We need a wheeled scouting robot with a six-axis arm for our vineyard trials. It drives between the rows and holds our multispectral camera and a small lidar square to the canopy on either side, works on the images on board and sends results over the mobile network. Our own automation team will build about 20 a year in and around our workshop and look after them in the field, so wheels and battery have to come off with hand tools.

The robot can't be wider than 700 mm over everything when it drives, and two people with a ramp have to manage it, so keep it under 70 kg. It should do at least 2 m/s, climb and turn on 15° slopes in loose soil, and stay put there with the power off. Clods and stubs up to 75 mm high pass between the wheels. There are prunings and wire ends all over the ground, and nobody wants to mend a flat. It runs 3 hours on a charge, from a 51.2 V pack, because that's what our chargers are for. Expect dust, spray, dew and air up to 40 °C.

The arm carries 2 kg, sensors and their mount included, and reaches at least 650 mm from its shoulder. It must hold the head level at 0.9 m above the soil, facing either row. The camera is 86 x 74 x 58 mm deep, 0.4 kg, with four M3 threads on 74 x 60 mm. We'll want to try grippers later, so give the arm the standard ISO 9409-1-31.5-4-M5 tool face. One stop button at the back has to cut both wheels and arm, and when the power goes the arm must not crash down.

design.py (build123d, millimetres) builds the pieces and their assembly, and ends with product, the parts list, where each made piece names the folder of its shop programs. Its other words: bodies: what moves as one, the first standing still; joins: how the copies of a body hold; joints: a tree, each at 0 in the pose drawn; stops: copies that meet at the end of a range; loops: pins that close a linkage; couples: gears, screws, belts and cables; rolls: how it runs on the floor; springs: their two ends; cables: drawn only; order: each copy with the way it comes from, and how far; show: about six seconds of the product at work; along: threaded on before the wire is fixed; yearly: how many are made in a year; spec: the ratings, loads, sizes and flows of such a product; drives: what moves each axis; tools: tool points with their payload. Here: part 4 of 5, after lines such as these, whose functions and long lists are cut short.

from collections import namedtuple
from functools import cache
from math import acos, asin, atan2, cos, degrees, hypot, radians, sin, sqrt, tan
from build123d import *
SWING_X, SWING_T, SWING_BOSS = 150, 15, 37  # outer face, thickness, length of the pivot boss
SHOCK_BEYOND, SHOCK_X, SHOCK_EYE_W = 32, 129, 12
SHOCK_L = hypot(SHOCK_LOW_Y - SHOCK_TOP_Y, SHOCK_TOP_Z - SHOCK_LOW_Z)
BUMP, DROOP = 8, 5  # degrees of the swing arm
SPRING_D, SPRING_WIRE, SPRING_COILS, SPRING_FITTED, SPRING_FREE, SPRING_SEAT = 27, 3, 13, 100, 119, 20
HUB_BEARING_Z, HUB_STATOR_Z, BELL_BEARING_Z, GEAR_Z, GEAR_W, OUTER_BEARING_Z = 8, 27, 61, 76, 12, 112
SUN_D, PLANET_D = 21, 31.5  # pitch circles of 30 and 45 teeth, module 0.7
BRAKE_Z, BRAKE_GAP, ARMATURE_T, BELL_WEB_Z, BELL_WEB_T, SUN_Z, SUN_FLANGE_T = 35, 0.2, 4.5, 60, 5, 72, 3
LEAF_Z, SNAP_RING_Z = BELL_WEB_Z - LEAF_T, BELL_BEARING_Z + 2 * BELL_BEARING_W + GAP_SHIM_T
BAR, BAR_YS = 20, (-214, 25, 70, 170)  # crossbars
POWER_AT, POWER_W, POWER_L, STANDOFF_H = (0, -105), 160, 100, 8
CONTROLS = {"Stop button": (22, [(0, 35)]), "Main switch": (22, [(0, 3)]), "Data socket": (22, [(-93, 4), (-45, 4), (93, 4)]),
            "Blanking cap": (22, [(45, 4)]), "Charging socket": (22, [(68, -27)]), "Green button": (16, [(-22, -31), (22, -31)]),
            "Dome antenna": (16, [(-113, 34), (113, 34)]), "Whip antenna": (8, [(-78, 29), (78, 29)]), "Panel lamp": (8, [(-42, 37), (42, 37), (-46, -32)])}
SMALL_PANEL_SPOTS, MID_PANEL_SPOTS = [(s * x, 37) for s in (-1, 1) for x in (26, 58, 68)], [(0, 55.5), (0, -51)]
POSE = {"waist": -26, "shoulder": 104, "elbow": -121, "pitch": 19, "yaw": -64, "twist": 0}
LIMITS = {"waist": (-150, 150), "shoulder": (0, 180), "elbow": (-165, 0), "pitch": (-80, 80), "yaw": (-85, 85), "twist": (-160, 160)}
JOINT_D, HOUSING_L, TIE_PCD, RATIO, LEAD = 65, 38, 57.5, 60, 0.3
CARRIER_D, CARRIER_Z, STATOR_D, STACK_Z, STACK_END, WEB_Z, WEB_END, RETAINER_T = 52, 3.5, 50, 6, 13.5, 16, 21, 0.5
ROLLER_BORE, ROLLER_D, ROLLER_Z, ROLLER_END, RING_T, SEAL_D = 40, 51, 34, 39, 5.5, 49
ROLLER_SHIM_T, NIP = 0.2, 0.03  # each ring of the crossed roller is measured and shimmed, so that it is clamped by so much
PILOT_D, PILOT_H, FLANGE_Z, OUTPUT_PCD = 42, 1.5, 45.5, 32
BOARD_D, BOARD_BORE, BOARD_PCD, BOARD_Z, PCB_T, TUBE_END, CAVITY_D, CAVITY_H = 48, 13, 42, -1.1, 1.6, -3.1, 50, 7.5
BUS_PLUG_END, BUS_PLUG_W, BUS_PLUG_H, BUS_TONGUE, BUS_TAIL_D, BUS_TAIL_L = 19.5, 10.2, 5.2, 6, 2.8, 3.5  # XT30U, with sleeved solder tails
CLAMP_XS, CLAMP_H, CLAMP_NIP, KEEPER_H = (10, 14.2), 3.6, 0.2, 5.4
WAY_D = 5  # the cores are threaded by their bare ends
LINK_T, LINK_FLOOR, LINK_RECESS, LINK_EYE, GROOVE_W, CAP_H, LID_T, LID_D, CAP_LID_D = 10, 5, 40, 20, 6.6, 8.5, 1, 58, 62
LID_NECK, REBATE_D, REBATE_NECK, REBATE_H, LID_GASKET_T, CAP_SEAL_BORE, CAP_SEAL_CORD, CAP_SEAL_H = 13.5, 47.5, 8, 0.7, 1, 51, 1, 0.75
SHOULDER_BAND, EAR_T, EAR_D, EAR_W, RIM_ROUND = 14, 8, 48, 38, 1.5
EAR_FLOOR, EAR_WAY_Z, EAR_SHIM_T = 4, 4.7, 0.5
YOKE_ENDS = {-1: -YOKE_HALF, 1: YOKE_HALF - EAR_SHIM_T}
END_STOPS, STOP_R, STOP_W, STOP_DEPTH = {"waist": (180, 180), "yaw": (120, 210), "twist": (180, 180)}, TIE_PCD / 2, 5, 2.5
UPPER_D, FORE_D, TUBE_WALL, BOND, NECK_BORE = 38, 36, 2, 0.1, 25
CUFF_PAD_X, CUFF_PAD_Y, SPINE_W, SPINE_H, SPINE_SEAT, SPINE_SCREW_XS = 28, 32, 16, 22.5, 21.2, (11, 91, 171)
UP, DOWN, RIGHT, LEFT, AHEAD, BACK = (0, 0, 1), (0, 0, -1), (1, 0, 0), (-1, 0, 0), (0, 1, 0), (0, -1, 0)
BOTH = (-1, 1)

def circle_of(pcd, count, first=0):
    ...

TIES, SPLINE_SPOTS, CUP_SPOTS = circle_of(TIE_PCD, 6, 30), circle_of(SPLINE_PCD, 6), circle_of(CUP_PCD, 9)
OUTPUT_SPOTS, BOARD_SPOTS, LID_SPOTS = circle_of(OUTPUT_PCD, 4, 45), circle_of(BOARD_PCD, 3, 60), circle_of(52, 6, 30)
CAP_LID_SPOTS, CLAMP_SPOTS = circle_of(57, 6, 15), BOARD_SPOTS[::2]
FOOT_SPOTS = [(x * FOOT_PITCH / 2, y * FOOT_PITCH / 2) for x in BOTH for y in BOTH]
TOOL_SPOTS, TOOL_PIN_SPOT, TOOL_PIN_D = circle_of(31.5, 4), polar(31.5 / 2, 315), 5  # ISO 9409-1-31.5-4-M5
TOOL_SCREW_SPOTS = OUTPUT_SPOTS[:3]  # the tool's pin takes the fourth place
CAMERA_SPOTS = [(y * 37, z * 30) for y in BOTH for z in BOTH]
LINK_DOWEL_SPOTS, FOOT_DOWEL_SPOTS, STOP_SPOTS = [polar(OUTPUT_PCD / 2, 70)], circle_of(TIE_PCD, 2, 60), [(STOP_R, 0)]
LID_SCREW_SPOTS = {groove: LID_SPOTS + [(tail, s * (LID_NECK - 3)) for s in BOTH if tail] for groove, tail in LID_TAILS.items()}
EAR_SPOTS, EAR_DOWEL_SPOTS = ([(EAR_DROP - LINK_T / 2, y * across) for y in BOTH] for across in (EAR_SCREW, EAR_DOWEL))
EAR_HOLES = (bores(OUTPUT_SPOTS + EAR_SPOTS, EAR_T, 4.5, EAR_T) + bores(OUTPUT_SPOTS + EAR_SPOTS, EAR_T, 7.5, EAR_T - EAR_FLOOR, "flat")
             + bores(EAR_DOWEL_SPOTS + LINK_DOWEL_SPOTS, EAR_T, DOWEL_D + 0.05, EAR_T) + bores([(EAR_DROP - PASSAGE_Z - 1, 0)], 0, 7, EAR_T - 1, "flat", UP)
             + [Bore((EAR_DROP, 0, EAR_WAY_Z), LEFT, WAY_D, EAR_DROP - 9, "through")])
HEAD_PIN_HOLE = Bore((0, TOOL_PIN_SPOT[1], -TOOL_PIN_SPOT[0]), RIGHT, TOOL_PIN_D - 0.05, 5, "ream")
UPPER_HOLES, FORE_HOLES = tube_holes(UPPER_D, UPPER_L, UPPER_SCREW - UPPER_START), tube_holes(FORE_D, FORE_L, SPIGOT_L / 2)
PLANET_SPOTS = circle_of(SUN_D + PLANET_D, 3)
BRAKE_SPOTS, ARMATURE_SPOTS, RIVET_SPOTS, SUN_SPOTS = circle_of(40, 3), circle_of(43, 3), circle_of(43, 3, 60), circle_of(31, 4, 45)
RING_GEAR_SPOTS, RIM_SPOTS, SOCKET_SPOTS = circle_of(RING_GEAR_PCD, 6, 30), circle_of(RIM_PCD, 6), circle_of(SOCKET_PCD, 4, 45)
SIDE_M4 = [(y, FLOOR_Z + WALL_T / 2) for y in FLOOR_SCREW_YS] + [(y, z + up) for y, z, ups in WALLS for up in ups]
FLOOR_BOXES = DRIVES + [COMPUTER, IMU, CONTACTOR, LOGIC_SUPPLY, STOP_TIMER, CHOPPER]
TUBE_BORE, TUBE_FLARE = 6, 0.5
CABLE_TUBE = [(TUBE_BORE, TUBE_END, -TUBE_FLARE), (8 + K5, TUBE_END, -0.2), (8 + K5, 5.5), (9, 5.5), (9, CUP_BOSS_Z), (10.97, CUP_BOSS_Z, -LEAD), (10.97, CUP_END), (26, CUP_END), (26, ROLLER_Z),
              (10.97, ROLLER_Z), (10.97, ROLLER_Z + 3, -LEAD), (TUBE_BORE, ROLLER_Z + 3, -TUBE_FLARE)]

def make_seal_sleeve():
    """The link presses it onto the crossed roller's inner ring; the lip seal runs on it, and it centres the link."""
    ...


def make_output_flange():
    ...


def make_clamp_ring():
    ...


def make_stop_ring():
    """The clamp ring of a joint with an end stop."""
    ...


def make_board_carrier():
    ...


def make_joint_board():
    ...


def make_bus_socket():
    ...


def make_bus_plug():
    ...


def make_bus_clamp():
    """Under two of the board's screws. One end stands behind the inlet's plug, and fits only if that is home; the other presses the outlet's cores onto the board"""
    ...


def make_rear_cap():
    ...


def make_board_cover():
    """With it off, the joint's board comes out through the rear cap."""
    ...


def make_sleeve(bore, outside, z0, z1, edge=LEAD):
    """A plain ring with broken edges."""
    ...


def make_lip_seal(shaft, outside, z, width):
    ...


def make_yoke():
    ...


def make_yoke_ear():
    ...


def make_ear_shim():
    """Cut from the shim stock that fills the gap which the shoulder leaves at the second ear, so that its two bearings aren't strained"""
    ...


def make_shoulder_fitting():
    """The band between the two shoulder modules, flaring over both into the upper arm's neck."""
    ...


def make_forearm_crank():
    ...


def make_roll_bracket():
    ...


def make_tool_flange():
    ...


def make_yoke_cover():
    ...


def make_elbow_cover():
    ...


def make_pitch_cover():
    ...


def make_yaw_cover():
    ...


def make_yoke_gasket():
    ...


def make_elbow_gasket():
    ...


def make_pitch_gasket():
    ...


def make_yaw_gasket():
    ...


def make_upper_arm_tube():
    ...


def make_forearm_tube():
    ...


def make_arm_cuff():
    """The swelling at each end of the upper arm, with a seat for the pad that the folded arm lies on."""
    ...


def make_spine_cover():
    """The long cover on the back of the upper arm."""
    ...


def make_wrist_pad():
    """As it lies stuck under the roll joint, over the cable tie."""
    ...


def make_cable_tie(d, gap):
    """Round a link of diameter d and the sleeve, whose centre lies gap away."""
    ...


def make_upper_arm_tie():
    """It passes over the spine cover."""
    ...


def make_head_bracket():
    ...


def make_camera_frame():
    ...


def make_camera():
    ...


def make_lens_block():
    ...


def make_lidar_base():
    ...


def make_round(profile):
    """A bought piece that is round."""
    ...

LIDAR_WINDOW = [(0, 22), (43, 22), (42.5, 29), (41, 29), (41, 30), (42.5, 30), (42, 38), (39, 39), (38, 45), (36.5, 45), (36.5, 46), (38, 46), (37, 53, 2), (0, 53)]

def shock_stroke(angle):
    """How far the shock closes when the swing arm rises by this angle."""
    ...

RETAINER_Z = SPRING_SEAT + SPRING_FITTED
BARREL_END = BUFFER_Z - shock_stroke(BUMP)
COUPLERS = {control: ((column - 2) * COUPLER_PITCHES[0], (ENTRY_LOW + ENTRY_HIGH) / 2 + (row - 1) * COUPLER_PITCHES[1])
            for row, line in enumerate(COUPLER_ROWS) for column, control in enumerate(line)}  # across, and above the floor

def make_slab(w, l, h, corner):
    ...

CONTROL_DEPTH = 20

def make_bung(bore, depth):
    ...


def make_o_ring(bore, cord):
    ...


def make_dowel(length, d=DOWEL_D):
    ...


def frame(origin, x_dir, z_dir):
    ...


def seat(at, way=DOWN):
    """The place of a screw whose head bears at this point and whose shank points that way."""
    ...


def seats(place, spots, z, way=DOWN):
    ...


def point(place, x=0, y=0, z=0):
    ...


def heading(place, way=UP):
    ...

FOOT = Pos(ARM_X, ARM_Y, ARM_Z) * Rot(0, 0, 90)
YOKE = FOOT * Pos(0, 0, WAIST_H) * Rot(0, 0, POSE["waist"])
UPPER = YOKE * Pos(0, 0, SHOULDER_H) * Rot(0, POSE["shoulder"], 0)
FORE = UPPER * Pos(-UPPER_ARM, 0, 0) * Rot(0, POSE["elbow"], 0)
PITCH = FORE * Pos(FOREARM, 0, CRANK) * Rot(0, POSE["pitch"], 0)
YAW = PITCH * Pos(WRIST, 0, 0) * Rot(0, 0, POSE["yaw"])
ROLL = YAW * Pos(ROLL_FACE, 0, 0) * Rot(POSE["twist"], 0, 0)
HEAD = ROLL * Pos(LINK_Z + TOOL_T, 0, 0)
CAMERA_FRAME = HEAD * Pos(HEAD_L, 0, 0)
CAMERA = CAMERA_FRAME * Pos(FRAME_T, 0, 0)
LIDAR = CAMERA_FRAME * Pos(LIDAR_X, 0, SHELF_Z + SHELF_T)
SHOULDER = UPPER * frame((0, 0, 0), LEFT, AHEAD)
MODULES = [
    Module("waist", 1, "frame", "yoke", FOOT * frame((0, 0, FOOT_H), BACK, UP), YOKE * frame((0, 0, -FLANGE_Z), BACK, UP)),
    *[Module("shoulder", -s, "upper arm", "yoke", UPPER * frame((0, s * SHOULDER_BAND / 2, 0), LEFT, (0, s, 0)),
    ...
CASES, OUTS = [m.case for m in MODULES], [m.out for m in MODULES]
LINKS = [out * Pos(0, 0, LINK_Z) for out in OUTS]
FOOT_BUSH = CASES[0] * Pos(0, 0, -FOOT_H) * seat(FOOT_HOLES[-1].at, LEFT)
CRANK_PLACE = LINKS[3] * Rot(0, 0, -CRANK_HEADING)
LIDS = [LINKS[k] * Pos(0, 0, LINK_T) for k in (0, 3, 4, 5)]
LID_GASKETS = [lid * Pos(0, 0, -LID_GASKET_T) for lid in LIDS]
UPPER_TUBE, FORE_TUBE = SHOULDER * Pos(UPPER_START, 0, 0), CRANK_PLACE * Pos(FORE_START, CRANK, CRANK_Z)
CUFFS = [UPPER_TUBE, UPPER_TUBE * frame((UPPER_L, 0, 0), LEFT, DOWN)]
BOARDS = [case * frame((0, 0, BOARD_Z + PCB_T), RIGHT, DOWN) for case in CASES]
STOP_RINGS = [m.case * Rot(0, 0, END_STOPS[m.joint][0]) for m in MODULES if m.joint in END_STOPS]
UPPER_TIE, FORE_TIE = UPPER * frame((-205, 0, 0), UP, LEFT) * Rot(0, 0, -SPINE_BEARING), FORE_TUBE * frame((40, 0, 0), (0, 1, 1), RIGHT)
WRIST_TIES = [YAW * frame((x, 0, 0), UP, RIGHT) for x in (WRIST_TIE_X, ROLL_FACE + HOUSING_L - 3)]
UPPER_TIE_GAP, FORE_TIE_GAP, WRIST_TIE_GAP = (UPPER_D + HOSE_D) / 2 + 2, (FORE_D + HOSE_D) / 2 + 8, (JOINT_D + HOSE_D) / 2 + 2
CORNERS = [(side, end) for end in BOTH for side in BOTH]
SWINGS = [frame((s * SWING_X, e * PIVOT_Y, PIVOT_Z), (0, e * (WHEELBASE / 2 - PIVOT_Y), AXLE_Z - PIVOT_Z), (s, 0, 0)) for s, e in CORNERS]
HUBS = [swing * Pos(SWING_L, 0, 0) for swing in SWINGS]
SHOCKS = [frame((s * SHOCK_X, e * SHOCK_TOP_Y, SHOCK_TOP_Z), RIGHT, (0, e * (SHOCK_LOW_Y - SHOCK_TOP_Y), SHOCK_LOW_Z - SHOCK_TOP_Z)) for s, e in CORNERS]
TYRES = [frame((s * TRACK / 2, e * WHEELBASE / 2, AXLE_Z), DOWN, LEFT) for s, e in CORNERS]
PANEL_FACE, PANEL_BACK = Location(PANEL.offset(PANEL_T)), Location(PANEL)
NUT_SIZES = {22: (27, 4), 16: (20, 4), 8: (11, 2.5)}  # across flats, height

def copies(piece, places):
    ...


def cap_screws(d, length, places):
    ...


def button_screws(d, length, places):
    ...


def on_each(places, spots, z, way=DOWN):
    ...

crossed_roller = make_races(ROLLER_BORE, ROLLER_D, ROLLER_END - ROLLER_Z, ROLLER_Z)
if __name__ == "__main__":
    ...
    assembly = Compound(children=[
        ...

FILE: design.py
        *copies(make_output_flange(), OUTS),  # Output flange
        *copies(make_seal_sleeve(), OUTS),  # Seal sleeve
        *copies(crossed_roller[0], CASES),  # Crossed roller inner
        *copies(crossed_roller[1], CASES),  # Crossed roller outer
        *copies(make_sleeve(ROLLER_BORE + 0.05, PILOT_D + 1, ROLLER_END, ROLLER_END + ROLLER_SHIM_T, 0), OUTS),  # Inner roller shim
        *copies(make_sleeve(47.5, ROLLER_D - 0.05, ROLLER_END, ROLLER_END + ROLLER_SHIM_T, 0), CASES),  # Outer roller shim
        *copies(make_clamp_ring(), [m.case for m in MODULES if m.joint not in END_STOPS]),  # Clamp ring
        *copies(make_stop_ring(), STOP_RINGS),  # Stop ring
        *copies(make_dowel(8), on_each(STOP_RINGS, STOP_SPOTS, HOUSING_L)),  # Stop pin
        *copies(make_dowel(8), on_each(OUTS, LINK_DOWEL_SPOTS, FLANGE_Z - 5)),  # Link dowel
        *copies(make_lip_seal(PILOT_D, SEAL_D, ROLLER_END + 1.5, 3), CASES),  # Joint seal
        *cap_screws(3, 45, on_each(CASES, TIES, HOUSING_L + RING_T - 3.2)),  # Tie screw
        *copies(make_board_carrier(), CASES),  # Board carrier
        *copies(make_joint_board(), BOARDS),  # Joint board
        *cap_screws(2, 4, on_each(BOARDS, BOARD_SPOTS[1:2], PCB_T)),  # Board screw
        *copies(make_bus_socket(), BOARDS),  # Bus socket
        *copies(make_bus_plug(), BOARDS),  # Bus plug
        *copies(make_bus_clamp(), BOARDS),  # Bus clamp
        *cap_screws(2, 8, on_each(BOARDS, CLAMP_SPOTS, PCB_T + CLAMP_H)),  # Bus clamp screw
        *cap_screws(4, 12, [s for k, link in enumerate(LINKS) for s in seats(link, TOOL_SCREW_SPOTS if k == 6 else OUTPUT_SPOTS, EAR_FLOOR if k in (1, 2) else LINK_FLOOR)]),  # Output screw
        *copies(make_rear_cap(), CASES[3:6]),  # Rear cap
        *copies(make_o_ring(CAP_SEAL_BORE, CAP_SEAL_CORD), [case * Pos(0, 0, CAP_SEAL_H / 2 - CAP_H) for case in CASES[3:6]]),  # Board cover seal
        *copies(make_board_cover(), [case * Pos(0, 0, -CAP_H - LID_T) for case in CASES[3:6]]),  # Board cover
        *button_screws(2.5, 6, on_each(CASES[3:6], CAP_LID_SPOTS, -CAP_H - LID_T, UP)),  # Board cover screw
        LINKS[0] * make_yoke(),  # Yoke-1
        *copies(make_yoke_ear(), LINKS[1:3]),  # Yoke ear
        LINKS[0] * frame((YOKE_ENDS[1], 0, 0), AHEAD, RIGHT) * make_ear_shim(),  # Ear shim-1
        *copies(make_round([(0, EAR_T), (LINK_EYE + 4, EAR_T), (LINK_EYE + 3, EAR_T + 0.8), (0, EAR_T + 0.8)]), LINKS[1:3]),  # Ear cap
        *copies(make_bung(WAY_D, 2.4), [ear * seat(EAR_HOLES[-1].at, LEFT) for ear in LINKS[1:3]]),  # Ear bung
        *copies(make_dowel(12), on_each(LINKS[1:3], EAR_DOWEL_SPOTS, -6.5)),  # Ear dowel
        *cap_screws(4, 12, on_each(LINKS[1:3], EAR_SPOTS, EAR_FLOOR)),  # Ear screw
        SHOULDER * make_shoulder_fitting(),  # Shoulder fitting-1
        UPPER_TUBE * make_upper_arm_tube(),  # Upper arm tube-1
        *copies(make_arm_cuff(), CUFFS),  # Arm cuff
        *copies(make_slab(21, 11, 6, 3), [cuff * frame((CUFF_PAD_X, -CUFF_PAD_Y, 0), RIGHT, BACK) for cuff in CUFFS]),  # Cuff pad
        UPPER_TUBE * make_spine_cover(),  # Spine cover-1
        *button_screws(2.5, 4, [UPPER_TUBE * seat((x, SPINE_SEAT, 0), BACK) for x in SPINE_SCREW_XS]),  # Spine screw
        CRANK_PLACE * make_forearm_crank(),  # Forearm crank-1
        FORE_TUBE * make_forearm_tube(),  # Forearm tube-1
        *button_screws(3, 6, [tube * seat(b.at, b.way) for tube, table in ((UPPER_TUBE, UPPER_HOLES), (FORE_TUBE, FORE_HOLES)) for b in table]),  # Tube screw
        LINKS[5] * make_roll_bracket(),  # Roll bracket-1
        OUTS[6] * Pos(0, 0, CABLE_TUBE[-1][1]) * make_bung(TUBE_BORE, 5),  # Tube bung-1
        LINKS[6] * make_tool_flange(),  # Tool flange-1
        LIDS[0] * make_yoke_cover(),  # Yoke cover-1
        LIDS[1] * make_elbow_cover(),  # Elbow cover-1
        LIDS[2] * make_pitch_cover(),  # Pitch cover-1
        LIDS[3] * make_yaw_cover(),  # Yaw cover-1
        LID_GASKETS[0] * make_yoke_gasket(),  # Yoke gasket-1
        LID_GASKETS[1] * make_elbow_gasket(),  # Elbow gasket-1
        LID_GASKETS[2] * make_pitch_gasket(),  # Pitch gasket-1
        LID_GASKETS[3] * make_yaw_gasket(),  # Yaw gasket-1
        *button_screws(2.5, 6, [s for lid, spots in zip(LIDS, LID_SCREW_SPOTS.values()) for s in seats(lid, spots, LID_T)]),  # Link cover screw
        UPPER_TIE * make_upper_arm_tie(),  # Upper arm tie-1
        FORE_TIE * make_cable_tie(FORE_D, FORE_TIE_GAP),  # Forearm tie-1
        *copies(make_cable_tie(JOINT_D, WRIST_TIE_GAP), WRIST_TIES),  # Wrist tie
        YAW * make_wrist_pad(),  # Wrist pad-1

        HEAD * make_head_bracket(),  # Head bracket-1
        HEAD * seat(HEAD_PIN_HOLE.at, LEFT) * Pos(0, 0, -4) * make_dowel(8, TOOL_PIN_D),  # Head pin-1
        *copies(make_sleeve(5.3, 10, 0, 1), [HEAD * seat((5, y, z), LEFT) for y, z in TOOL_SPOTS]),  # Head washer
        *cap_screws(5, 12, [HEAD * seat((6, y, z), LEFT) for y, z in TOOL_SPOTS]),  # Head screw
        CAMERA_FRAME * make_camera_frame(),  # Camera frame-1
        CAMERA * make_camera(),  # Camera-1
        CAMERA * make_lens_block(),  # Camera lens block-1
        *cap_screws(3, 20, [CAMERA_FRAME * seat((-4, y, z), RIGHT) for y, z in CAMERA_SPOTS]),  # Camera screw
        LIDAR * make_lidar_base(),  # Canopy lidar-1
        LIDAR * make_round(LIDAR_WINDOW),  # Canopy lidar window-1
    ])


# ---------------------------------------------------------------- pieces
AL, AL_SHEET, AL_HARD, STEEL = "aluminium 6061-T6", "aluminium 5052-H32", "aluminium 7075-T6", "alloy steel 42CrMo4"
ARM_GREY, DARK_GREY = "#a9b0bf anodised aluminium", "#5f6572 anodised aluminium"


def made(material, finish, *names):
    return {name: {"folder": name.lower().replace(" ", "_"), "material": material, "finish": finish} for name in names}


def bought(what, finish, material, grams, **more):
    return {"bought": what, "finish": finish, "material": material, "grams": grams, **more}


def thread(male, d, pitch, start, end):
    return {"male": male, "d": d, "pitch": pitch, "from": list(start), "to": list(end)}


def bearing(name, what, grams):
    return {f"{name} {race}": bought(what, "steel", "bearing steel 100Cr6", grams * share) for race, share in (("inner", 0.4), ("outer", 0.6))}


def control(name, what, finish, grams):
    d = CONTROLS[name][0]
    return {name: bought(what, finish, "PA6", grams, threads=[thread(True, d, 1, (0, 0, 0), (0, 0, -CONTROL_DEPTH))])}


STANDARD = {
    "Chassis screw": "ISO4762 M4x16", "Crossbar screw": "ISO4762 M5x16", "Tray screw": "ISO7380 M4x14", "Deck screw": "ISO10642 M6x25", "Arm plate screw": "ISO4762 M6x35",
    "Floor box screw": "ISO7380 M4x8", "Power board screw": "ISO4762 M3x6", "Panel screw": "ISO7380 M4x12", "Coupler plate screw": "ISO7380 M4x8", "Pivot screw": "ISO7380 M5x12",
    "Pivot end screw": "ISO7380 M8x16", "Pivot thrust washer": "ISO7089 M20", "Shock post screw": "ISO4762 M6x16", "Axle washer": "ISO7089 M12", "Hub screw": "ISO7380 M4x16",
    "Outrigger screw": "ISO7380 M8x25", "Upright screw": "ISO4762 M8x70", "Rail screw": "ISO4762 M8x40", "Slot screw": "ISO7380 M6x16", "Cover screw": "ISO7380 M4x12",
    "Router screw": "ISO7380 M4x8", "Insert screw": "ISO7380 M3x8", "Deck box screw": "ISO7380 M4x6", "Navigation lidar screw": "ISO7380 M4x16", "Arm plug screw": "ISO7380 M3x8",
    "Foot screw": "ISO4762 M6x14", "Spline screw": "ISO4762 M2.5x10", "Cup screw": "ISO4762 M3x10", "Tie screw": "ISO4762 M3x45", "Board screw": "ISO4762 M2x4", "Bus clamp screw": "ISO4762 M2x8",
    "Output screw": "ISO4762 M4x12", "Ear screw": "ISO4762 M4x12", "Tube screw": "ISO7380 M3x6", "Link cover screw": "ISO7380 M2.5x6", "Head screw": "ISO4762 M5x12",
    "Camera screw": "ISO4762 M3x20", "Slot washer": "ISO7089 M6", "Head washer": "ISO7089 M5", "Board cover screw": "ISO7380 M2.5x6", "Brake screw": "ISO4762 M3x14",
    "Armature screw": "ISO4762 M3x6", "Sun screw": "ISO10642 M3x8", "Ring screw": "ISO4762 M4x35", "Wheel screw": "ISO4762 M5x16", "Socket screw": "ISO4762 M5x16",
    "Small panel screw": "ISO7380 M2.5x8", "Small panel nut": "ISO4032 M2.5", "Spine screw": "ISO7380 M2.5x4", "Hood screw": "ISO4762 M4x18", "Hood washer": "ISO7089 M4",
    "Ear dowel": "ISO2338 4x12", "Link dowel": "ISO2338 4x8", "Foot dowel": "ISO2338 4x8", "Stop pin": "ISO2338 4x8", "Head pin": "ISO2338 5x8"}
# Class 12.9 with a zinc flake coat, as their friction carries the drives' torque; the rest are A2-70. Every screw into metal gets medium threadlocker
HIGH_TENSILE = ("Spline screw", "Cup screw", "Tie screw", "Output screw", "Ear screw", "Sun screw", "Brake screw", "Armature screw", "Ring screw", "Socket screw")
WHEEL_BRAKE = "permanent-magnet holding brake 52 x 25 with leaf-spring armature, applied without power, 2.2 N m, 48 V 4 W held open"
JOINT_MOTOR = "frameless brushless motor 50 x 8, 24 V 90 W, 0.3 N m rated, 0.75 N m peak, 0.55 ohm between leads"
STRAIN_WAVE = "strain wave reducer set, size 14 short cup, 60:1, 33 N m peak"
HUB_MOTOR = "frameless outer-rotor brushless motor 94 x 24 with three Hall sensors, 48 V 500 W, 4.8 N m rated"
PLANETARY = "planetary reducer set 105 x 12, 4:1 with fixed carrier, 40 N m"
SHOCK = "oil shock absorber, 175 mm eye to eye, 50 mm stroke, with rubber buffer"
WHEEL_ENCODER = "magnetic ring encoder 50 x 40, 5 V, 1024 counts"
SPECTRAL = "six-band multispectral camera, 12 V 8 W"
CANOPY_LIDAR, NAV_LIDAR = "scanning lidar, 10 m, 12 V 4 W", "360 degree lidar, 30 m, 12 V 6 W"

PIECES = {
    **made(AL, "black paint", "Floor plate", "Side plate", "Rear bulkhead", "Front bulkhead"),
    **made(AL, "#25262a anodised aluminium", "Swing arm", "Upright shoe"),
    **made(AL, "anodised aluminium", "Battery wall", "Crossbar", "Deck", "Front deck", "Arm plate", "Board carrier", "Shock post", "Rotor bell", "Hub cover", "Hub shell", "Rim", "Outrigger"),
    **made(AL, ARM_GREY, "Foot", "Joint housing", "Elbow housing", "Wrist housing", "Yaw housing", "Clamp ring", "Stop ring", "Rear cap", "Yoke", "Yoke ear", "Shoulder fitting",
           "Upper arm tube", "Forearm crank", "Forearm tube", "Roll bracket", "Tool flange"),
    **made(AL_HARD, "anodised aluminium", "Cable tube", "Output flange", "Seal sleeve", "Rotor shaft"),
    **made(AL_SHEET, "anodised aluminium", "Battery tray", "Rear panel", "Coupler plate"),
    **made(AL_SHEET, DARK_GREY, "Yoke cover", "Elbow cover", "Pitch cover", "Yaw cover"), **made(AL_SHEET, ARM_GREY, "Board cover"),
    **made("aluminium 6063-T6", "anodised aluminium", "Rail", "Upright"),
    **made(STEEL, "nickel", "Axle", "Axle socket", "Pivot pin"),
    **made("stainless steel 304", "stainless steel", "Bearing retainer", "Ear shim"),
    **made("spring steel", "black paint", "Shock spring"),
    **made("ASA", "black plastic", "Body shell", "Cover post"),
    **made("ASA", "#55565c plastic", "Router case"), **made("ASA", "#1e90f0 plastic", "Router lid"),
    **made("PA12", "#a9b0bf paint", "Arm cuff", "Spine cover"), **made("PA12", "black plastic", "Head bracket", "Panel hood", "Bus clamp"), **made("PA12", "white plastic", "Camera frame"),
    **made("acrylic", "clear", "Clear cover"), **made("rubber NR", "#55585c rubber", "Tyre"), **made("foam", "dark grey rubber", "Tyre core"),
    **made("foam", "black rubber", "Deck gasket", "Panel gasket", "Yoke gasket", "Elbow gasket", "Pitch gasket", "Yaw gasket"),
    **made("FR4", "green", "Joint board", "Power board"),
    **{name: {"bought": what, "finish": "stainless steel", "material": "stainless steel 304"} for name, what in STANDARD.items()},
    **{name: {"bought": STANDARD[name], "finish": "zinc flake steel", "material": STEEL} for name in HIGH_TENSILE},
    "Axle nut": bought("nylon-insert lock nut DIN 985 M12 x 1", "zinc steel", "steel", 18, threads=[thread(False, 12, 1, (0, 0, 0), (0, 0, 12))]),
    "Brake magnet": bought(WHEEL_BRAKE, "zinc steel", "steel", 200, threads=[thread(False, 3, 0.5, (*spot, BRAKE_Z), (*spot, BRAKE_Z + 8)) for spot in BRAKE_SPOTS]),
    "Brake armature": bought(WHEEL_BRAKE, "steel", "steel", 46), "Brake spring": bought(WHEEL_BRAKE, "blackened steel", "spring steel", 3, flexible=True),
    # One each side of the bell's bearings, 0.6 together: leaves are moved from one to the other until the brake's air gap is right
    "Gap shim": bought("shim ring pack 15 x 17.5, six leaves of 0.05", "steel", "steel", 0.15),
    "Bell circlip": bought("snap ring for a 15 shaft, 1.2 thick", "blackened steel", "spring steel", 0.8, flexible=True),
    "Inner roller shim": bought("shim ring 40 x 43, from a set 0.14 to 0.36 in steps of 0.02", "steel", "steel", 0.3),
    "Outer roller shim": bought("shim ring 47.5 x 51, from a set 0.14 to 0.36 in steps of 0.02", "steel", "steel", 0.4),
    "Cuff pad": bought("self-adhesive rubber bumper 21 x 11 x 6", "#8a8f9c rubber", "rubber EPDM", 1.5),
    "Wrist pad": bought("self-adhesive rubber bumper 40 x 14 x 5", "#d5d8de rubber", "rubber EPDM", 3),
    "Ear cap": bought("self-adhesive cover cap 24 mm", "#5f6572 plastic", "ABS", 0.4),
    "Blanking plug": bought("push-in rubber blanking plug for a 6.6 hole", "black rubber", "rubber EPDM", 0.4),
    "Ear bung": bought("push-in rubber blanking plug for a 5 hole", "#8a8f9c rubber", "rubber EPDM", 0.1),
    "Tube bung": bought("push-in rubber blanking plug for a 6 hole", "black rubber", "rubber EPDM", 0.2),
    "Drain plug": bought("push-in porous breather and drain plug for a 4 hole", "white plastic", "HDPE", 0.1),
    "Board cover seal": bought("ORING 51x1", "black rubber", "rubber NBR", 0.2),
    "Axle cable bush": bought("rubber cable bush 6.5 x 7.5", "black rubber", "rubber EPDM", 0.2),
    # Each has the sockets of its lead, RJ45, USB, SMA, XT30 or a keyed signal plug; all are drawn alike
    "Harness coupler": bought("snap-in keystone feed-through coupler, socket to socket", "black plastic", "PC", 7),
    "Cable clip": bought("cushioned P-clip for a 6 mm cable", "black plastic", AL, 2),
    **{f"{side} seal strip": bought("self-adhesive EPDM foam strip 6 x 5", "black rubber", "foam", grams) for side, grams in (("Side", 3), ("Front", 1), ("Rear", 1))},
    "Hood seal": bought("self-adhesive EPDM foam strip 10 x 8", "black rubber", "foam", 4),
    "Cover insert": {"bought": "INSERT M4x8"}, "Small insert": {"bought": "INSERT M3x5"}, "Hood insert": {"bought": "INSERT M4x8"}, "Small hood insert": {"bought": "INSERT M2.5x4"},
    "Joint stator": bought(JOINT_MOTOR, "copper", "electrical steel M270-35A", 60), "Joint rotor": bought(JOINT_MOTOR, "steel", "steel", 26),
    "Wave generator": bought(STRAIN_WAVE, "steel", "steel", 20), "Flexspline": bought(STRAIN_WAVE, "steel", "steel", 13), "Circular spline": bought(STRAIN_WAVE, "steel", "steel", 29),
    "Bus socket": bought("keyed board connector XT30PW-M, 20 A, 30 A peak", "#e8c820 plastic", "PA6", 1.2),
    "Bus plug": bought("keyed cable connector XT30U-F, 20 A, 30 A peak", "#e8c820 plastic", "PA6", 1.1),
    "Rotor magnet": bought("14-pole bonded encoder ring magnet 32 x 28 on a plastic hub, bore 15", "dark grey plastic", "PA6-GF30", 4),
    "Output magnet": bought("diametric encoder ring magnet 12 x 8 x 3", "nickel", "steel", 1.4),
    **bearing("Rotor bearing", "ball bearing 6703-2RS, 17 x 23 x 4", 4), **bearing("Tube bearing", "ball bearing MR128-2RS, 8 x 12 x 3.5", 1),
    **bearing("Crossed roller", "crossed roller bearing RAU4005, 40 x 51 x 5", 30), **bearing("Cover bearing", "ball bearing 6904-2RS, 20 x 37 x 9", 35),
    **bearing("Shell bearing", "BEARING 6201", 37), **bearing("Bell bearing", "BEARING 6802", 7),
    "Joint seal": bought("shaft lip seal 42 x 49 x 3", "black rubber", "rubber NBR", 2), "Hub seal": bought("shaft lip seal 20 x 30 x 5", "black rubber", "rubber NBR", 3),
    "Hub O ring": bought("ORING 103.5x1.5", "black rubber", "rubber NBR", 1),
    "Hub stator": bought(HUB_MOTOR, "copper", "electrical steel M270-35A", 800), "Hub rotor": bought(HUB_MOTOR, "steel", "steel", 250),
    **{name: bought(PLANETARY, "steel", "steel", grams) for name, grams in (("Sun gear", 37), ("Planet carrier", 232), ("Planet gear", 64))},
    "Ring gear": bought(PLANETARY, "steel", "steel", 286, threads=[thread(False, 4, 0.7, (*spot, GEAR_Z + GEAR_W), (*spot, GEAR_Z)) for spot in RING_GEAR_SPOTS]),
    "Wheel encoder head": bought(WHEEL_ENCODER, "black plastic", "PA6", 3), "Wheel encoder ring": bought(WHEEL_ENCODER, "blackened steel", "steel", 6),
    "Axle key": bought("parallel key DIN 6885 A 5 x 5 x 20", "steel", "steel C45", 4),
    "Pivot bush": bought("flanged acetal plain bearing bush 20 x 23 x 11.5", "dark grey plastic", "acetal (POM)", 3),
    "Pivot seal": bought("ORING 30x2", "black rubber", "rubber NBR", 0.4),
    "Pivot washer": bought("large washer 8.4 x 35 x 2", "stainless steel", "stainless steel 304", 14),
    "Deck spacer": bought("spacer washer 6.4 x 14 x 7", "stainless steel", "stainless steel 304", 7),

    "Shock body": bought(SHOCK, "black paint", AL, 55), "Shock rod": bought(SHOCK, "chrome", "stainless steel 304", 55), "Spring retainer": bought(SHOCK, "black paint", AL, 6),
    "Shock buffer": bought(SHOCK, "black rubber", "rubber NR", 2),
    "Shock screw": bought("shoulder screw ISO 7379 8 x 12, M6, class 12.9", "zinc steel", STEEL, 12,
                          threads=[thread(True, 6, 1, (0, 0, -SHOCK_EYE_W), (0, 0, -SHOCK_EYE_W - 11))]),
    "Slot nut": bought("T-slot nut, slot 8, M6", "zinc steel", "steel", 8, threads=[thread(False, 6, 1, (0, 0, -2.2), (0, 0, -8.3))]),
    "Standoff": bought("hexagon standoff M3 x 8, male-female", "brass", "brass C360", 2,
                       threads=[thread(True, 3, 0.5, (0, 0, 0), (0, 0, -6)), thread(False, 3, 0.5, (0, 0, STANDOFF_H), (0, 0, STANDOFF_H - 6))]),
    **{f"Panel nut M{d}": bought(f"panel nut M{d} x 1", "nickel", "brass C360", d * h / 14, threads=[thread(False, d, 1, (0, 0, 0), (0, 0, h))]) for d, (_, h) in NUT_SIZES.items()},
    "Battery": bought("LiFePO4 battery pack, 16 cells, 51.2 V 15 Ah, with protection board, thermistor, 60 A fuse, 5 mA switch input, strap and plug-in leads", "#2a55a8 plastic", "ABS", 8200),
    "Battery pad": bought("self-adhesive EPDM foam pad 150 x 60 x 8", "black rubber", "foam", 10),
    "Motor grommet": bought("cable grommet, 12 hole, 6 wall", "black rubber", "rubber EPDM", 1), "Deck grommet": bought("split membrane cable grommet, 26 hole, 5 wall", "black rubber", "rubber EPDM", 4),
    "Battery grommet": bought("split membrane cable grommet, 26 hole, 8 wall", "black rubber", "rubber EPDM", 5),
    "Foot cable bush": bought("rubber cable bush 4.5 x 6", "black rubber", "rubber EPDM", 0.2),
    "Wheel drive": bought("brushless servo drive, CAN, 20 to 80 V, 12 A rated, 25 A peak, with safe torque off and a separately fed brake output", "#30343c paint", AL, 230),
    "Control computer": bought("fanless embedded computer with CAN, RS-485 and wireless LAN, 12 V 25 W", "#30343c paint", AL, 1100),
    "Vision computer": bought("sealed fanless vision computer, 12 V 40 W", "#38424f paint", AL, 1500),
    "Inertial unit": bought("inertial measurement unit, USB 5 V 0.5 W", "#d86a1c paint", AL, 35),
    "Contactor": bought("DC contactor 80 V 100 A, coil 48 V 4 W, with mirror contact", "black plastic", "PA6", 250),
    "Stop timer": bought("on-delay timer relay 48 V, 0.5 s, two delayed contacts and an instant one", "grey plastic", "PA6", 45),
    "Braking chopper": bought("braking chopper with resistor, clamps at 60 V, 20 A for 1 s, 50 W continuous on a plate", "aluminium", AL, 260),
    "Logic converter": bought("DC-DC converter 48 V to 12 V, 12 A", "aluminium", AL, 300),
    "Arm converter": bought("sealed DC-DC converter 48 V to 24 V, 30 A, with enable input and a self-powered braking clamp at 26.5 V", "#c4c8cf paint", AL, 1700),
    "Router": bought("5G router, 12 V 6 W", "black paint", AL, 230), "Gamepad receiver": bought("self-adhesive gamepad receiver, USB 5 V 0.2 W", "white plastic", "ABS", 8),
    "Arm isolator": bought("rotary isolator switch with 10 A thermal breaker, 60 V", "#d8403a plastic", "PA6", 45), "Arm plug": bought("panel connector XT60 with two signal pins, 30 A", "#e8c820 plastic", "PA6", 10),
    "Camera": bought(SPECTRAL, "#a3202c paint", AL, 220, threads=[thread(False, 3, 0.5, (0, y, z), (8, y, z)) for y, z in CAMERA_SPOTS]),
    "Camera lens block": bought(SPECTRAL, "white paint", AL, 180),
    "Canopy lidar": bought(CANOPY_LIDAR, "#d5d8de paint", AL, 100), "Canopy lidar window": bought(CANOPY_LIDAR, "black plastic", "PC", 40),
    "Navigation lidar": bought(NAV_LIDAR, "black plastic", AL, 280, threads=[thread(False, 4, 0.7, (x, y, 0), (x, y, 8)) for x, y in circle_of(50, 3, 90)]),
    "Navigation lidar top": bought(NAV_LIDAR, "#aab4c4 paint", AL, 70),
    "Socket cap": bought("sealing cap with lanyard for the panel socket", "black plastic", "PA6", 6),
    **{f"{place} tie": bought(f"cable tie 3.6 x {length}", "black plastic", "PA6", 1) for place, length in (("Upper arm", 200), ("Forearm", 200), ("Wrist", 300))},
    **control("Stop button", "emergency stop button 22 mm, two NC contacts, 60 V 3 A", "#e23a22 plastic", 40),
    **control("Main switch", "rotary main switch 22 mm, 60 V 10 A", "black plastic", 35),
    **control("Data socket", "sealed Ethernet or USB panel socket 22 mm", "black plastic", 20),
    **control("Blanking cap", "blanking plug 22 mm", "black plastic", 8),
    **control("Charging socket", "sealed charging socket with cap, 60 V 10 A", "#5d6f8c plastic", 35),
    **control("Green button", "square lit push button 16 mm, 60 V 1 A", "#15854a plastic", 10),
    **control("Dome antenna", "wireless LAN stub antenna", "black plastic", 25),
    **control("Whip antenna", "hinged whip antenna, 700 MHz", "black plastic", 22),
    **control("Panel lamp", "panel indicator 8 mm, 12 V 0.2 W", "black plastic", 3)}


# ---------------------------------------------------------------- bodies, joins, joints
def of(name, k, count=1):
    """The copies of a piece that belong to the k-th module or corner."""
    return [f"{name}-{(k - 1) * count + i + 1}" for i in range(count)]


def each(k, *names):
    return [f"{name}-{k}" for name in names]


def every(name, count):
    return of(name, 1, count)


HOUSINGS = ["Joint housing-1", "Joint housing-2", "Joint housing-3", "Elbow housing-1", "Wrist housing-1", "Yaw housing-1", "Joint housing-4"]
RINGS = ["Stop ring-1", *every("Clamp ring", 4), "Stop ring-2", "Stop ring-3"]
STOP_PINS = {1: "Stop pin-1", 6: "Stop pin-2", 7: "Stop pin-3"}
OUTPUT_SCREWS = [of("Output screw", k, 4)[:len(TOOL_SCREW_SPOTS if m.joint == "twist" else OUTPUT_SPOTS)] for k, m in enumerate(MODULES, 1)]
LID_NAMES, LID_SCREW_COPIES = ("Yoke", "Elbow", "Pitch", "Yaw"), iter(every("Link cover screw", sum(map(len, LID_SCREW_SPOTS.values()))))
LID_SCREWS = {name: [next(LID_SCREW_COPIES) for _ in spots] for name, spots in zip(LID_NAMES, LID_SCREW_SPOTS.values())}


def lid_set(name):
    return [f"{name} cover-1", f"{name} gasket-1", *LID_SCREWS[name]]


BODIES = {
    "frame": ["Floor plate-1"],
    "yoke": ["Yoke-1", "Ear shim-1", *every("Ear cap", 2), *every("Ear bung", 2), *every("Yoke ear", 2), *every("Ear screw", 4), *every("Ear dowel", 4), *lid_set("Yoke")],
    "upper arm": [*each(1, "Shoulder fitting", "Upper arm tube", "Elbow housing", "Rear cap", "Upper arm tie", "Spine cover"), "Joint housing-2", "Joint housing-3",
                  *every("Arm cuff", 2), *every("Cuff pad", 2), *every("Spine screw", 3), *of("Tube screw", 1, 4)],
    "forearm": [*each(1, "Forearm crank", "Forearm tube", "Wrist housing", "Forearm tie"), "Rear cap-2", *of("Tube screw", 2, 4), *lid_set("Elbow")],
    "pitch link": ["Yaw housing-1", "Rear cap-3", *lid_set("Pitch")],
    "yaw link": [*each(1, "Roll bracket", "Wrist pad"), *every("Wrist tie", 2), "Joint housing-4", *lid_set("Yaw")],
    "head": [*each(1, "Tube bung", "Tool flange", "Head bracket", "Head pin", "Camera frame", "Camera", "Camera lens block", "Canopy lidar", "Canopy lidar window"),
             *every("Head screw", 4), *every("Head washer", 4), *every("Camera screw", 4), *of("Small insert", 2, 2), *of("Insert screw", 2, 2)]}
JOINS = [
    *[[fitting, "Upper arm tube-1", "glue"] for fitting in ("Shoulder fitting-1", "Elbow housing-1", "Arm cuff-1", "Arm cuff-2")],  # epoxy, in a jig
    *[[fitting, "Forearm tube-1", "glue"] for fitting in ("Forearm crank-1", "Wrist housing-1")],
    ["Upper arm tie-1", "Upper arm tube-1", "tie"], ["Forearm tie-1", "Forearm tube-1", "tie"], *[[tie, "Joint housing-4", "tie"] for tie in every("Wrist tie", 2)],
    *[[*each(k, pad, host), "glue"] for pad, host in (("Cuff pad", "Arm cuff"), ("Ear cap", "Yoke ear")) for k in (1, 2)], ["Wrist pad-1", "Joint housing-4", "glue"],
    ["Deck gasket-1", "Body shell-1", "glue"], ["Rear seal strip-1", "Rear bulkhead-1", "glue"], ["Hood seal-1", "Rear bulkhead-1", "glue"], ["Battery grommet-1", "Floor plate-1", "snap"],
    *[[plug, f"Side plate-{k}", "press"] for k in (1, 2) for plug in of("Blanking plug", k, 4)],
    ["Head pin-1", "Head bracket-1", "press"], *[[dowel, "Arm plate-1", "press"] for dowel in every("Foot dowel", 2)],
    *[[f"Cover insert-{k}", f"Cover post-{k}", "press"] for k in range(1, 5)],  # all inserts are knurled and melted in, not pressed cold
    *[[insert, host, "press"] for k, host in ((1, "Router case-1"), (2, "Camera frame-1")) for insert in of("Small insert", k, 2)],
    *[[insert, "Panel hood-1", "press"] for insert in every("Hood insert", 4) + every("Small hood insert", 2)],
    *[[pad, "Battery-1", "glue"] for pad in every("Battery pad", 2)],
    ["Gamepad receiver-1", "Vision computer-1", "glue"], ["Deck grommet-1", "Deck-1", "snap"], ["Foot cable bush-1", "Foot-1", "press"],
    *[[coupler, "Coupler plate-1", "snap"] for coupler in every("Harness coupler", len(COUPLERS))], ["Panel gasket-1", "Rear panel-1", "glue"],
    ["Front seal strip-1", "Front bulkhead-1", "glue"], *[[*each(k, "Side seal strip", "Side plate"), "glue"] for k in (1, 2)],
    *[[*lid_set(name)[1::-1], "glue"] for name in LID_NAMES], *[[*each(k, "Ear bung", "Yoke ear"), "press"] for k in (1, 2)],
    ["Tube bung-1", "Cable tube-7", "press"], ["Drain plug-1", "Arm plate-1", "press"],
    *[[dowel, "Yoke-1", "press"] for dowel in every("Ear dowel", 4)]]
ARM_AXES = [("waist", "frame", "yoke", YOKE, UP), ("shoulder", "yoke", "upper arm", UPPER, AHEAD), ("elbow", "upper arm", "forearm", FORE, AHEAD),
            ("pitch", "forearm", "pitch link", PITCH, AHEAD), ("yaw", "pitch link", "yaw link", YAW, UP), ("twist", "yaw link", "head", ROLL, RIGHT)]


def hinge(name, on, moves, at, axis, **more):
    return {"name": name, "type": "hinge", "on": on, "moves": moves, "at": at, "axis": list(axis), **more}


JOINTS = [hinge(name, on, moves, point(place), heading(place, axis), range=[end - POSE[name] for end in LIMITS[name]]) for name, on, moves, place, axis in ARM_AXES]
COUPLES, DRIVE_LIST, LOOPS, SPRINGS, STOPS = [], [], [], [], []

for k, m in enumerate(MODULES, 1):
    rotor = f"{m.joint} rotor" + " 2" * (k == 3)
    BODIES[m.fixed] += [*each(k, "Joint stator", "Rotor bearing outer", "Bearing retainer", "Circular spline", "Crossed roller outer", "Outer roller shim", "Joint seal", "Board carrier", "Joint board"),
                        *each(k, "Board screw", "Bus socket", "Bus plug", "Bus clamp"), RINGS[k - 1], *of("Spline screw", k, 6), *of("Tie screw", k, 6), *of("Bus clamp screw", k, 2)]
    BODIES[m.driven] += [*each(k, "Flexspline", "Cable tube", "Output magnet", "Output flange", "Seal sleeve", "Crossed roller inner", "Inner roller shim", "Tube bearing inner", "Link dowel"),
                         *of("Cup screw", k, 9), *OUTPUT_SCREWS[k - 1]]
    BODIES[rotor] = each(k, "Rotor shaft", "Joint rotor", "Rotor magnet", "Wave generator", "Rotor bearing inner", "Tube bearing outer")
    JOINS += [[f"Joint stator-{k}", HOUSINGS[k - 1], "glue"], [f"Board carrier-{k}", HOUSINGS[k - 1], "press"], [f"Joint seal-{k}", RINGS[k - 1], "press"]]
    JOINS += [[*each(k, a, b), how] for a, b, how in (
        ("Joint rotor", "Rotor shaft", "glue"), ("Rotor magnet", "Rotor shaft", "glue"), ("Wave generator", "Rotor shaft", "press"), ("Rotor bearing inner", "Rotor shaft", "press"),
        ("Tube bearing outer", "Rotor shaft", "press"), ("Tube bearing inner", "Cable tube", "press"), ("Output magnet", "Cable tube", "glue"),
        ("Seal sleeve", "Output flange", "press"), ("Link dowel", "Output flange", "press"), ("Bus socket", "Joint board", "solder"))]
    if k in STOP_PINS:
        BODIES[m.fixed].append(STOP_PINS[k])
        JOINS.append([STOP_PINS[k], RINGS[k - 1], "press"])
    if k in (4, 5, 6):
        BODIES[m.fixed] += each(k - 3, "Board cover", "Board cover seal") + of("Board cover screw", k - 3, len(CAP_LID_SPOTS))
    JOINTS.append(hinge(rotor, m.fixed, rotor, point(m.case, z=WEB_Z), heading(m.case)))
    COUPLES.append({"follows": rotor, "drive": m.joint, "ratio": -RATIO * m.sense, "between": each(k, "Wave generator", "Flexspline"), "unit": True})
    if k != 3:  # the shoulder's two motors are listed as one drive, under the first
        motors = 2 if m.joint == "shoulder" else 1
        DRIVE_LIST.append({"joint": m.joint, "by": each(k, "Joint stator", "Joint rotor"), "rated": 14 * motors, "peak": 33 * motors, "speed": 180, "brake": False})

CORNER_NAMES = [f"{'front' if end > 0 else 'rear'} {'right' if side > 0 else 'left'}" for side, end in CORNERS]
for k, (corner, (side, end), shock) in enumerate(zip(CORNER_NAMES, CORNERS, SHOCKS), 1):
    swing, wheel, rotor, armature, damper, piston = (f"{corner} {part}" for part in ("swing", "wheel", "rotor", "armature", "shock", "piston"))
    BODIES[swing] = [*each(k, "Swing arm", "Axle socket", "Axle", "Axle washer", "Axle nut", "Hub stator", "Planet carrier", "Brake magnet", "Axle cable bush", "Wheel encoder head", "Cover bearing inner", "Shell bearing inner"),
                     *of("Axle key", k, 2), *of("Brake screw", k, 3), *of("Pivot bush", k, 2), *of("Pivot seal", k, 2), *of("Bell bearing inner", k, 2), f"Shock screw-{k + 4}",
                     *of("Socket screw", k, 4), *of("Gap shim", k, 2), f"Bell circlip-{k}"]
    BODIES[wheel] = [*each(k, "Hub shell", "Hub cover", "Ring gear", "Wheel encoder ring", "Cover bearing outer", "Shell bearing outer", "Hub seal", "Hub O ring", "Rim", "Tyre", "Tyre core"),
                     *of("Hub screw", k, 6), *of("Ring screw", k, 6), *of("Wheel screw", k, 6)]
    BODIES[rotor] = [*each(k, "Rotor bell", "Hub rotor", "Sun gear", "Brake spring"), *of("Bell bearing outer", k, 2), *of("Armature screw", k, 3), *of("Sun screw", k, 4)]
    BODIES[armature], BODIES[damper], BODIES[piston] = of("Brake armature", k), each(k, "Shock body", "Shock spring"), each(k, "Shock rod", "Shock buffer", "Spring retainer")
    JOINS += [[*each(k, a, b), how] for a, b, how in (
        ("Hub stator", "Axle", "press"), ("Wheel encoder head", "Hub stator", "glue"),
        ("Hub rotor", "Rotor bell", "glue"), ("Planet carrier", "Axle", "press"), ("Shell bearing outer", "Hub shell", "press"),
        ("Cover bearing outer", "Hub cover", "press"), ("Hub seal", "Hub cover", "press"), ("Wheel encoder ring", "Hub cover", "glue"),
        ("Axle cable bush", "Axle", "press"), ("Tyre", "Rim", "glue"))]
    JOINS += [[copy, f"{host}-{k}", "press"] for name, host in (("Pivot bush", "Swing arm"), ("Bell bearing outer", "Rotor bell")) for copy in of(name, k, 2)]
    JOINS.append([f"Motor grommet-{k}", f"Side plate-{1 + (side > 0)}", "snap"])
    JOINTS += [hinge(swing, "frame", swing, point(SWINGS[k - 1], z=-SWING_BOSS / 2), (end, 0, 0), range=[-DROOP, BUMP]),
               hinge(wheel, swing, wheel, point(TYRES[k - 1]), LEFT), hinge(rotor, swing, rotor, point(HUBS[k - 1], z=BELL_BEARING_Z), LEFT),
               {"name": armature, "type": "slide", "on": rotor, "moves": armature, "at": point(HUBS[k - 1], z=LEAF_Z), "axis": heading(HUBS[k - 1], DOWN), "range": [0, BRAKE_GAP]},
               hinge(damper, "frame", damper, point(shock), RIGHT),
               {"name": piston, "type": "slide", "on": damper, "moves": piston, "at": point(shock, z=BARREL_END), "axis": heading(shock, DOWN), "range": [shock_stroke(-DROOP), shock_stroke(BUMP)]}]
    LOOPS.append({"between": [piston, swing], "at": point(shock, z=SHOCK_L), "axis": list(RIGHT)})
    SPRINGS.append({"copy": f"Shock spring-{k}", "from": [damper, point(shock, z=SPRING_SEAT)], "to": [piston, point(shock, z=RETAINER_Z)]})
    STOPS += [{"joint": swing, "at": BUMP, "between": each(k, "Shock buffer", "Shock body")}, {"joint": swing, "at": -DROOP, "between": each(k, "Shock rod", "Shock body")},
              {"joint": armature, "at": 0, "between": each(k, "Brake armature", "Brake spring")}, {"joint": armature, "at": BRAKE_GAP, "between": each(k, "Brake armature", "Brake magnet")}]
    for n, (planet, spot) in enumerate(zip(of("Planet gear", k, 3), PLANET_SPOTS), 1):
        idler = f"{corner} planet {n}"
        BODIES[idler] = [planet]
        JOINTS.append(hinge(idler, swing, idler, point(HUBS[k - 1], *spot, GEAR_Z + GEAR_W / 2), LEFT))
        COUPLES.append({"follows": idler, "drive": wheel, "ratio": 2 + SUN_D / PLANET_D, "between": [planet, f"Ring gear-{k}"], "unit": True})
    COUPLES.append({"follows": rotor, "drive": idler, "ratio": -PLANET_D / SUN_D, "between": [f"Sun gear-{k}", planet], "unit": True})
    DRIVE_LIST.append({"joint": wheel, "by": each(k, "Hub stator", "Hub rotor"), "rated": 18, "peak": 36, "speed": 1520, "brake": True})


# ---------------------------------------------------------------- order of assembly
def put(names, way=None, travel=60):
    names = [names] if isinstance(names, str) else names
    return {"put": names, "from": list(way), "travel": travel} if way else {"put": names}


def aside(name, steps, way, travel):
    """Built on the bench, then put in as one."""
    return [{"group": name, "steps": steps}, put("@" + name, way, travel)]


def races(name, k):
    return each(k, f"{name} inner", f"{name} outer")


def module_steps(k):
    front, rear = heading(CASES[k - 1]), heading(CASES[k - 1], DOWN)
    return [put(HOUSINGS[k - 1]), put(races("Rotor bearing", k), front), put(of("Bearing retainer", k), front), put(of("Circular spline", k), front), put(of("Spline screw", k, 6), front),
            put(of("Joint stator", k), rear), *aside(f"rotor {k}", [put(of("Rotor shaft", k)), put(of("Joint rotor", k), rear), put(of("Rotor magnet", k), rear)], rear, 40),
            put(of("Wave generator", k), front),
            *aside(f"output {k}", [put(of("Output flange", k)), put(of("Link dowel", k), front), put(races("Crossed roller", k), front), put(of("Inner roller shim", k), front),
                                   put(of("Seal sleeve", k), front), put(of("Cable tube", k), rear), put(of("Flexspline", k), rear), put(of("Cup screw", k, 9), rear)], front, 60),
            put(races("Tube bearing", k), rear), put(of("Board carrier", k), rear), *aside(f"board {k}", [put(of("Joint board", k)), put(of("Bus socket", k), rear)], rear, 40),
            put(of("Board screw", k), rear), put(of("Output magnet", k), rear)]


def wiring_steps(k):
    """The outlet's cores are soldered, the inlet is plugged, and the clamp goes over both."""
    rear = heading(CASES[k - 1], DOWN)
    return [{"put": of("Bus plug", k), "path": [heading(BOARDS[k - 1], way) for way in ((BUS_TONGUE + 1, 0, 0), (0, 0, 30))]},
            put(of("Bus clamp", k), rear, 30), put(of("Bus clamp screw", k, 2), rear, 30)]


def closing_steps(k):
    front, rear = heading(CASES[k - 1]), heading(CASES[k - 1], DOWN)
    pin = [put(STOP_PINS[k], front)] if k in STOP_PINS else []
    return [*aside(f"clamp ring {k}", [put(RINGS[k - 1]), put(of("Joint seal", k), front), put(of("Outer roller shim", k), rear), *pin], front, 40), put(of("Tie screw", k, 6), front, 70)]


def mounted_module(k, wired=True):
    return [*aside(f"module {k}", module_steps(k) + wiring_steps(k) * wired, heading(CASES[k - 1]), 60), *closing_steps(k)]


def capped_module(k, way):
    return aside(f"module {k}", [*module_steps(k), put(of("Rear cap", k - 3), heading(CASES[k - 1], DOWN)), *closing_steps(k)], way, 90)


def board_cover_steps(k):
    rear = heading(CASES[k - 1], DOWN)
    return [*wiring_steps(k), put(of("Board cover seal", k - 3), rear), put(of("Board cover", k - 3), rear), put(of("Board cover screw", k - 3, len(CAP_LID_SPOTS)), rear)]


def link_screws(k):
    return put(OUTPUT_SCREWS[k - 1], heading(OUTS[k - 1]))


def lid_steps(k, name):
    way, (cover, gasket, *screws) = heading(OUTS[k - 1]), lid_set(name)
    return [*aside(f"{name.lower()} cover", [put(cover), put(gasket, -Vector(way))], way, 60), put(screws, way)]


def ear_steps(k):
    return [put(of("Yoke ear", k), heading(OUTS[k])), put(of("Ear screw", k, 2), heading(OUTS[k]))]


def tube_screws(place, first):
    return [put(f"Tube screw-{first}", heading(place, DOWN)), put(f"Tube screw-{first + 1}", heading(place))]


def corner_steps(k):
    out, inward, down = heading(HUBS[k - 1]), heading(HUBS[k - 1], DOWN), heading(SHOCKS[k - 1])
    stator = [put(of("Hub stator", k)), put(of("Wheel encoder head", k), inward), put(of("Brake magnet", k), out), put(of("Brake screw", k, 3), inward)]
    bell = [put(of("Rotor bell", k)), put(races("Bell bearing", 2 * k - 1), out), put(races("Bell bearing", 2 * k), out), put(of("Hub rotor", k), inward),
            put(each(k, "Brake spring", "Brake armature"), inward), put(of("Armature screw", k, 3), inward)]
    cover = [put(of("Hub cover", k)), put(races("Cover bearing", k), out), put(of("Hub seal", k), inward), put(of("Wheel encoder ring", k), out), put(of("Hub O ring", k), out)]
    shell = [put(of("Hub shell", k)), put(races("Shell bearing", k), inward, 120), put(of("Ring gear", k), inward, 90), put(of("Ring screw", k, 6), out)]
    tyre = [put(of("Tyre", k)), put(of("Tyre core", k), out, 150), put(of("Rim", k), out, 150)]  # the foam is folded to pass the bead
    keys = [put(key, heading(HUBS[k - 1], AHEAD)) for key in of("Axle key", k, 2)]
    shims = [put(shim, out, 80) for shim in of("Gap shim", k, 2)]
    motor = [put(of("Axle", k)), keys[0], *aside(f"hub stator {k}", stator, out, 110), put(of("Axle cable bush", k), inward), shims[0], *aside(f"bell {k}", bell, out, 100),
             shims[1], put(of("Bell circlip", k), out), put(of("Sun gear", k), out), put(of("Sun screw", k, 4), out),
             keys[1], put(of("Planet carrier", k) + of("Planet gear", k, 3), out), *aside(f"hub cover {k}", cover, inward, 60),
             *aside(f"hub shell {k}", shell, out, 120), put(of("Hub screw", k, 6), inward)]
    shock = [put(each(k, "Shock body", "Shock rod", "Shock buffer")), put(of("Shock spring", k), down, 160), put(of("Spring retainer", k), heading(SHOCKS[k - 1], BACK))]
    return [put(of("Pivot pin", k), out), put(of("Pivot screw", k, 4), out, 70), put(of("Pivot thrust washer", k), out),
            put(of("Shock post", k), out), put(of("Shock post screw", k), inward), put(of("Motor grommet", k), out),
            *aside(f"swing arm {k}", [put(of("Swing arm", k)), *[put(copy, way) for name in ("Pivot bush", "Pivot seal") for copy, way in zip(of(name, k, 2), (out, inward))],
                                      put(of("Axle socket", k), inward), put(of("Socket screw", k, 4), inward), *aside(f"hub motor {k}", motor, out, 60),
                                      put(of("Axle washer", k), inward), put(of("Axle nut", k), inward), *aside(f"shock {k}", shock, inward, 60), put(f"Shock screw-{k + 4}", inward)], out, 80),
            put(of("Pivot washer", k), out, 20), put(of("Pivot end screw", k), out, 30), put(of("Shock screw", k), out),
            *aside(f"tyre {k}", tyre, out, 120), put(of("Wheel screw", k, 6), out)]


# Each length of the bus is threaded by its bare ends toward the foot, while the links go together
ARM_STEPS = [
    put("Foot-1"), put("Foot cable bush-1", heading(FOOT_BUSH), 20), *mounted_module(1, wired=False),
    *aside("yoke", [put("Yoke-1"), *[put(of("Ear dowel", k, 2), heading(OUTS[k])) for k in (1, 2)]], UP, 60), link_screws(1), *lid_steps(1, "Yoke"), *ear_steps(1),
    *aside("upper arm", [put("Shoulder fitting-1"), put("Upper arm tube-1", heading(SHOULDER, RIGHT)),
                         put("Arm cuff-1", heading(SHOULDER, RIGHT), 260), put("Arm cuff-2", heading(SHOULDER, RIGHT), 90), *tube_screws(UPPER_TUBE, 1),
                         *capped_module(4, heading(SHOULDER, RIGHT)), *tube_screws(UPPER_TUBE, 3), *mounted_module(2), *mounted_module(3), put(every("Cuff pad", 2), heading(SHOULDER, BACK)),
                         put("Spine cover-1", heading(SHOULDER, AHEAD)), put(every("Spine screw", 3), heading(SHOULDER, AHEAD))], heading(OUTS[2]), 120),
    link_screws(2), put("Ear shim-1", heading(OUTS[2])), *ear_steps(2), link_screws(3),  # a draw cord, laid before the yoke was shut, pulls the shoulder's lead down the waist
    *[step for k in (1, 2) for step in (put(of("Ear cap", k), heading(OUTS[k])), put(of("Ear bung", k), DOWN, 15))],
    *aside("forearm", [put("Forearm crank-1"), put("Forearm tube-1", heading(FORE, RIGHT)), *tube_screws(FORE_TUBE, 5), *capped_module(5, heading(FORE, RIGHT)),
                       *tube_screws(FORE_TUBE, 7)], heading(OUTS[3]), 70), link_screws(4), *lid_steps(4, "Elbow"),
    *capped_module(6, heading(OUTS[4])), link_screws(5), *lid_steps(5, "Pitch"),
    *aside("roll joint", [put("Roll bracket-1"), *mounted_module(7)], heading(OUTS[5]), 70), link_screws(6), *lid_steps(6, "Yaw"),
    put("Tube bung-1", heading(OUTS[6])), put("Tool flange-1", heading(OUTS[6])), link_screws(7),
    *[step for k in (6, 5, 4) for step in board_cover_steps(k)], *wiring_steps(1)]
SIDES = ((1, LEFT), (2, RIGHT))
PANEL_OUT, PANEL_IN = heading(PANEL_FACE), heading(PANEL_FACE, DOWN)
SMALL_PANEL_SCREWS = every("Small panel screw", len(SMALL_PANEL_SPOTS + MID_PANEL_SPOTS))
ORDER = [
    put("Side plate-1"), put("Floor plate-1", RIGHT), put([*every("Battery wall", 2), "Rear bulkhead-1", "Front bulkhead-1"], RIGHT, 200),
    put(of("Chassis screw", 1, len(SIDE_M4)), LEFT), put("Side plate-2", RIGHT), put(of("Chassis screw", 2, len(SIDE_M4)), RIGHT),
    *aside("couplers", [put("Coupler plate-1"), put(every("Harness coupler", len(COUPLERS)), AHEAD, 30)], AHEAD, 40), put(every("Coupler plate screw", 4), AHEAD), put("Hood seal-1", BACK),
    *aside("hood", [put("Panel hood-1"), put(every("Hood insert", 4) + every("Small hood insert", 2), PANEL_OUT)], BACK, 70), put(every("Hood washer", 4), BACK), put(every("Hood screw", 4), BACK, 70),
    put(every("Side seal strip", 2), UP), put(each(1, "Front seal strip", "Rear seal strip"), UP),
    put("Battery grommet-1", UP), *[put(of("Blanking plug", k, 4), way) for k, way in SIDES],
    *[step for k in range(1, 5) for step in corner_steps(k)],
    *[step for k, way in SIDES for step in (put(of("Outrigger", k), way, 220), put(of("Outrigger screw", k, 2), -Vector(way)))],
    put([*every("Wheel drive", 4), *each(1, "Control computer", "Inertial unit", "Contactor", "Logic converter", "Stop timer", "Braking chopper")], UP, 160), put(every("Floor box screw", 2 * len(FLOOR_BOXES)), UP, 160),
    put(every("Standoff", 6), UP, 160), put("Power board-1", UP, 160), put(every("Power board screw", 6), UP, 160),
    *aside("battery", [put("Battery tray-1"), put("Battery-1", UP), put(every("Battery pad", 2), UP)], DOWN, 110), put(every("Tray screw", 6), DOWN),
    put(every("Crossbar", len(BAR_YS)), UP), *[put(of("Crossbar screw", k, len(BAR_YS)), way) for k, way in SIDES],
    put("Body shell-1", UP, 170),  # no lead is fast to it
    # The panel is wired on the bench, and held a hand's length off while its leads are plugged into the couplers
    *aside("panel", [put("Rear panel-1"), put("Panel gasket-1", PANEL_IN), put(SMALL_PANEL_SCREWS[:-2], PANEL_OUT), put(every("Small panel nut", len(SMALL_PANEL_SPOTS)), PANEL_IN, 20),
                     put([copy for name, (_, spots) in CONTROLS.items() for copy in every(name, len(spots))], PANEL_OUT),
                     put([copy for size in NUT_SIZES for copy in every(f"Panel nut M{size}", sum(len(spots) for d, spots in CONTROLS.values() if d == size))], PANEL_IN, 30)], PANEL_OUT, 60),
    put(every("Panel screw", 4) + SMALL_PANEL_SCREWS[-2:], PANEL_OUT),
    put("Socket cap-1", BACK),  # it hangs on its lanyard, which is one of the cables
    put("Deck gasket-1", UP), put(every("Deck spacer", 8), UP), put("Front deck-1", UP), *aside("deck", [put("Deck-1"), put("Deck grommet-1", UP)], UP, 100), put(every("Deck screw", 4), UP),
    *aside("arm plate", [put("Arm plate-1"), put(each(1, "Navigation lidar", "Navigation lidar top"), UP), put(every("Navigation lidar screw", 3), DOWN),
                         put("Arm plug-1", UP), put(every("Arm plug screw", 2), UP), put(every("Foot dowel", 2), UP), put("Drain plug-1", LEFT)], UP, 60), put(every("Arm plate screw", 4), UP),
    *aside("arm", ARM_STEPS, UP, 60),  # the waist is turned until the driver has each foot screw in line
    *[{"put": of("Foot screw", k), "path": [[0, 0, 16], heading(FOOT, (2 * x, 0, 0))]} for k, (x, _) in enumerate(FOOT_SPOTS, 1)],
    *aside("head bracket", [put("Head bracket-1"), put("Head pin-1", heading(HEAD, LEFT))], heading(HEAD, RIGHT), 60),
    put(every("Head washer", 4), heading(HEAD, RIGHT), 90), put(every("Head screw", 4), heading(HEAD, RIGHT), 90),
    *aside("sensors", [put("Camera frame-1"), put(of("Small insert", 2, 2), heading(HEAD)), put(each(1, "Canopy lidar", "Canopy lidar window"), heading(HEAD)),
                       put(of("Insert screw", 2, 2), heading(HEAD)), put(each(1, "Camera", "Camera lens block"), heading(HEAD, RIGHT))], heading(HEAD, RIGHT), 60),
    *[{"put": of("Camera screw", k, 2), "path": [heading(HEAD, (-24, 0, 0)), heading(HEAD, (0, 80 * s, 0))]} for k, s in enumerate(BOTH, 1)],
    {"put": ["Upper arm tie-1", "Forearm tie-1", *every("Wrist tie", 2)], "in_place": "tied"}, put("Wrist pad-1", heading(YAW, DOWN)),
    put(each(1, "Arm converter", "Vision computer", "Cable clip"), UP), put(every("Deck box screw", 5), UP, 70), put("Gamepad receiver-1", UP),
    *aside("router case", [put("Router case-1"), put(of("Small insert", 1, 2), UP), put("Router-1", UP, 70)], UP, 70), put(every("Router screw", 2), UP, 80),
    put("Router lid-1", UP), put(of("Insert screw", 1, 2), UP),
    put(every("Upright shoe", 2), UP, 200), put(every("Upright", 2), UP, 200), put(every("Upright screw", 4), DOWN, 80),
    put(every("Rail", 2), UP), put(every("Rail screw", 4), UP), put(every("Slot nut", 2) + ["Slot nut-5"], BACK, 200), put(of("Slot nut", 2, 2), AHEAD),
    put("Arm isolator-1", UP), put("Slot washer-5", UP), put("Slot screw-5", UP),
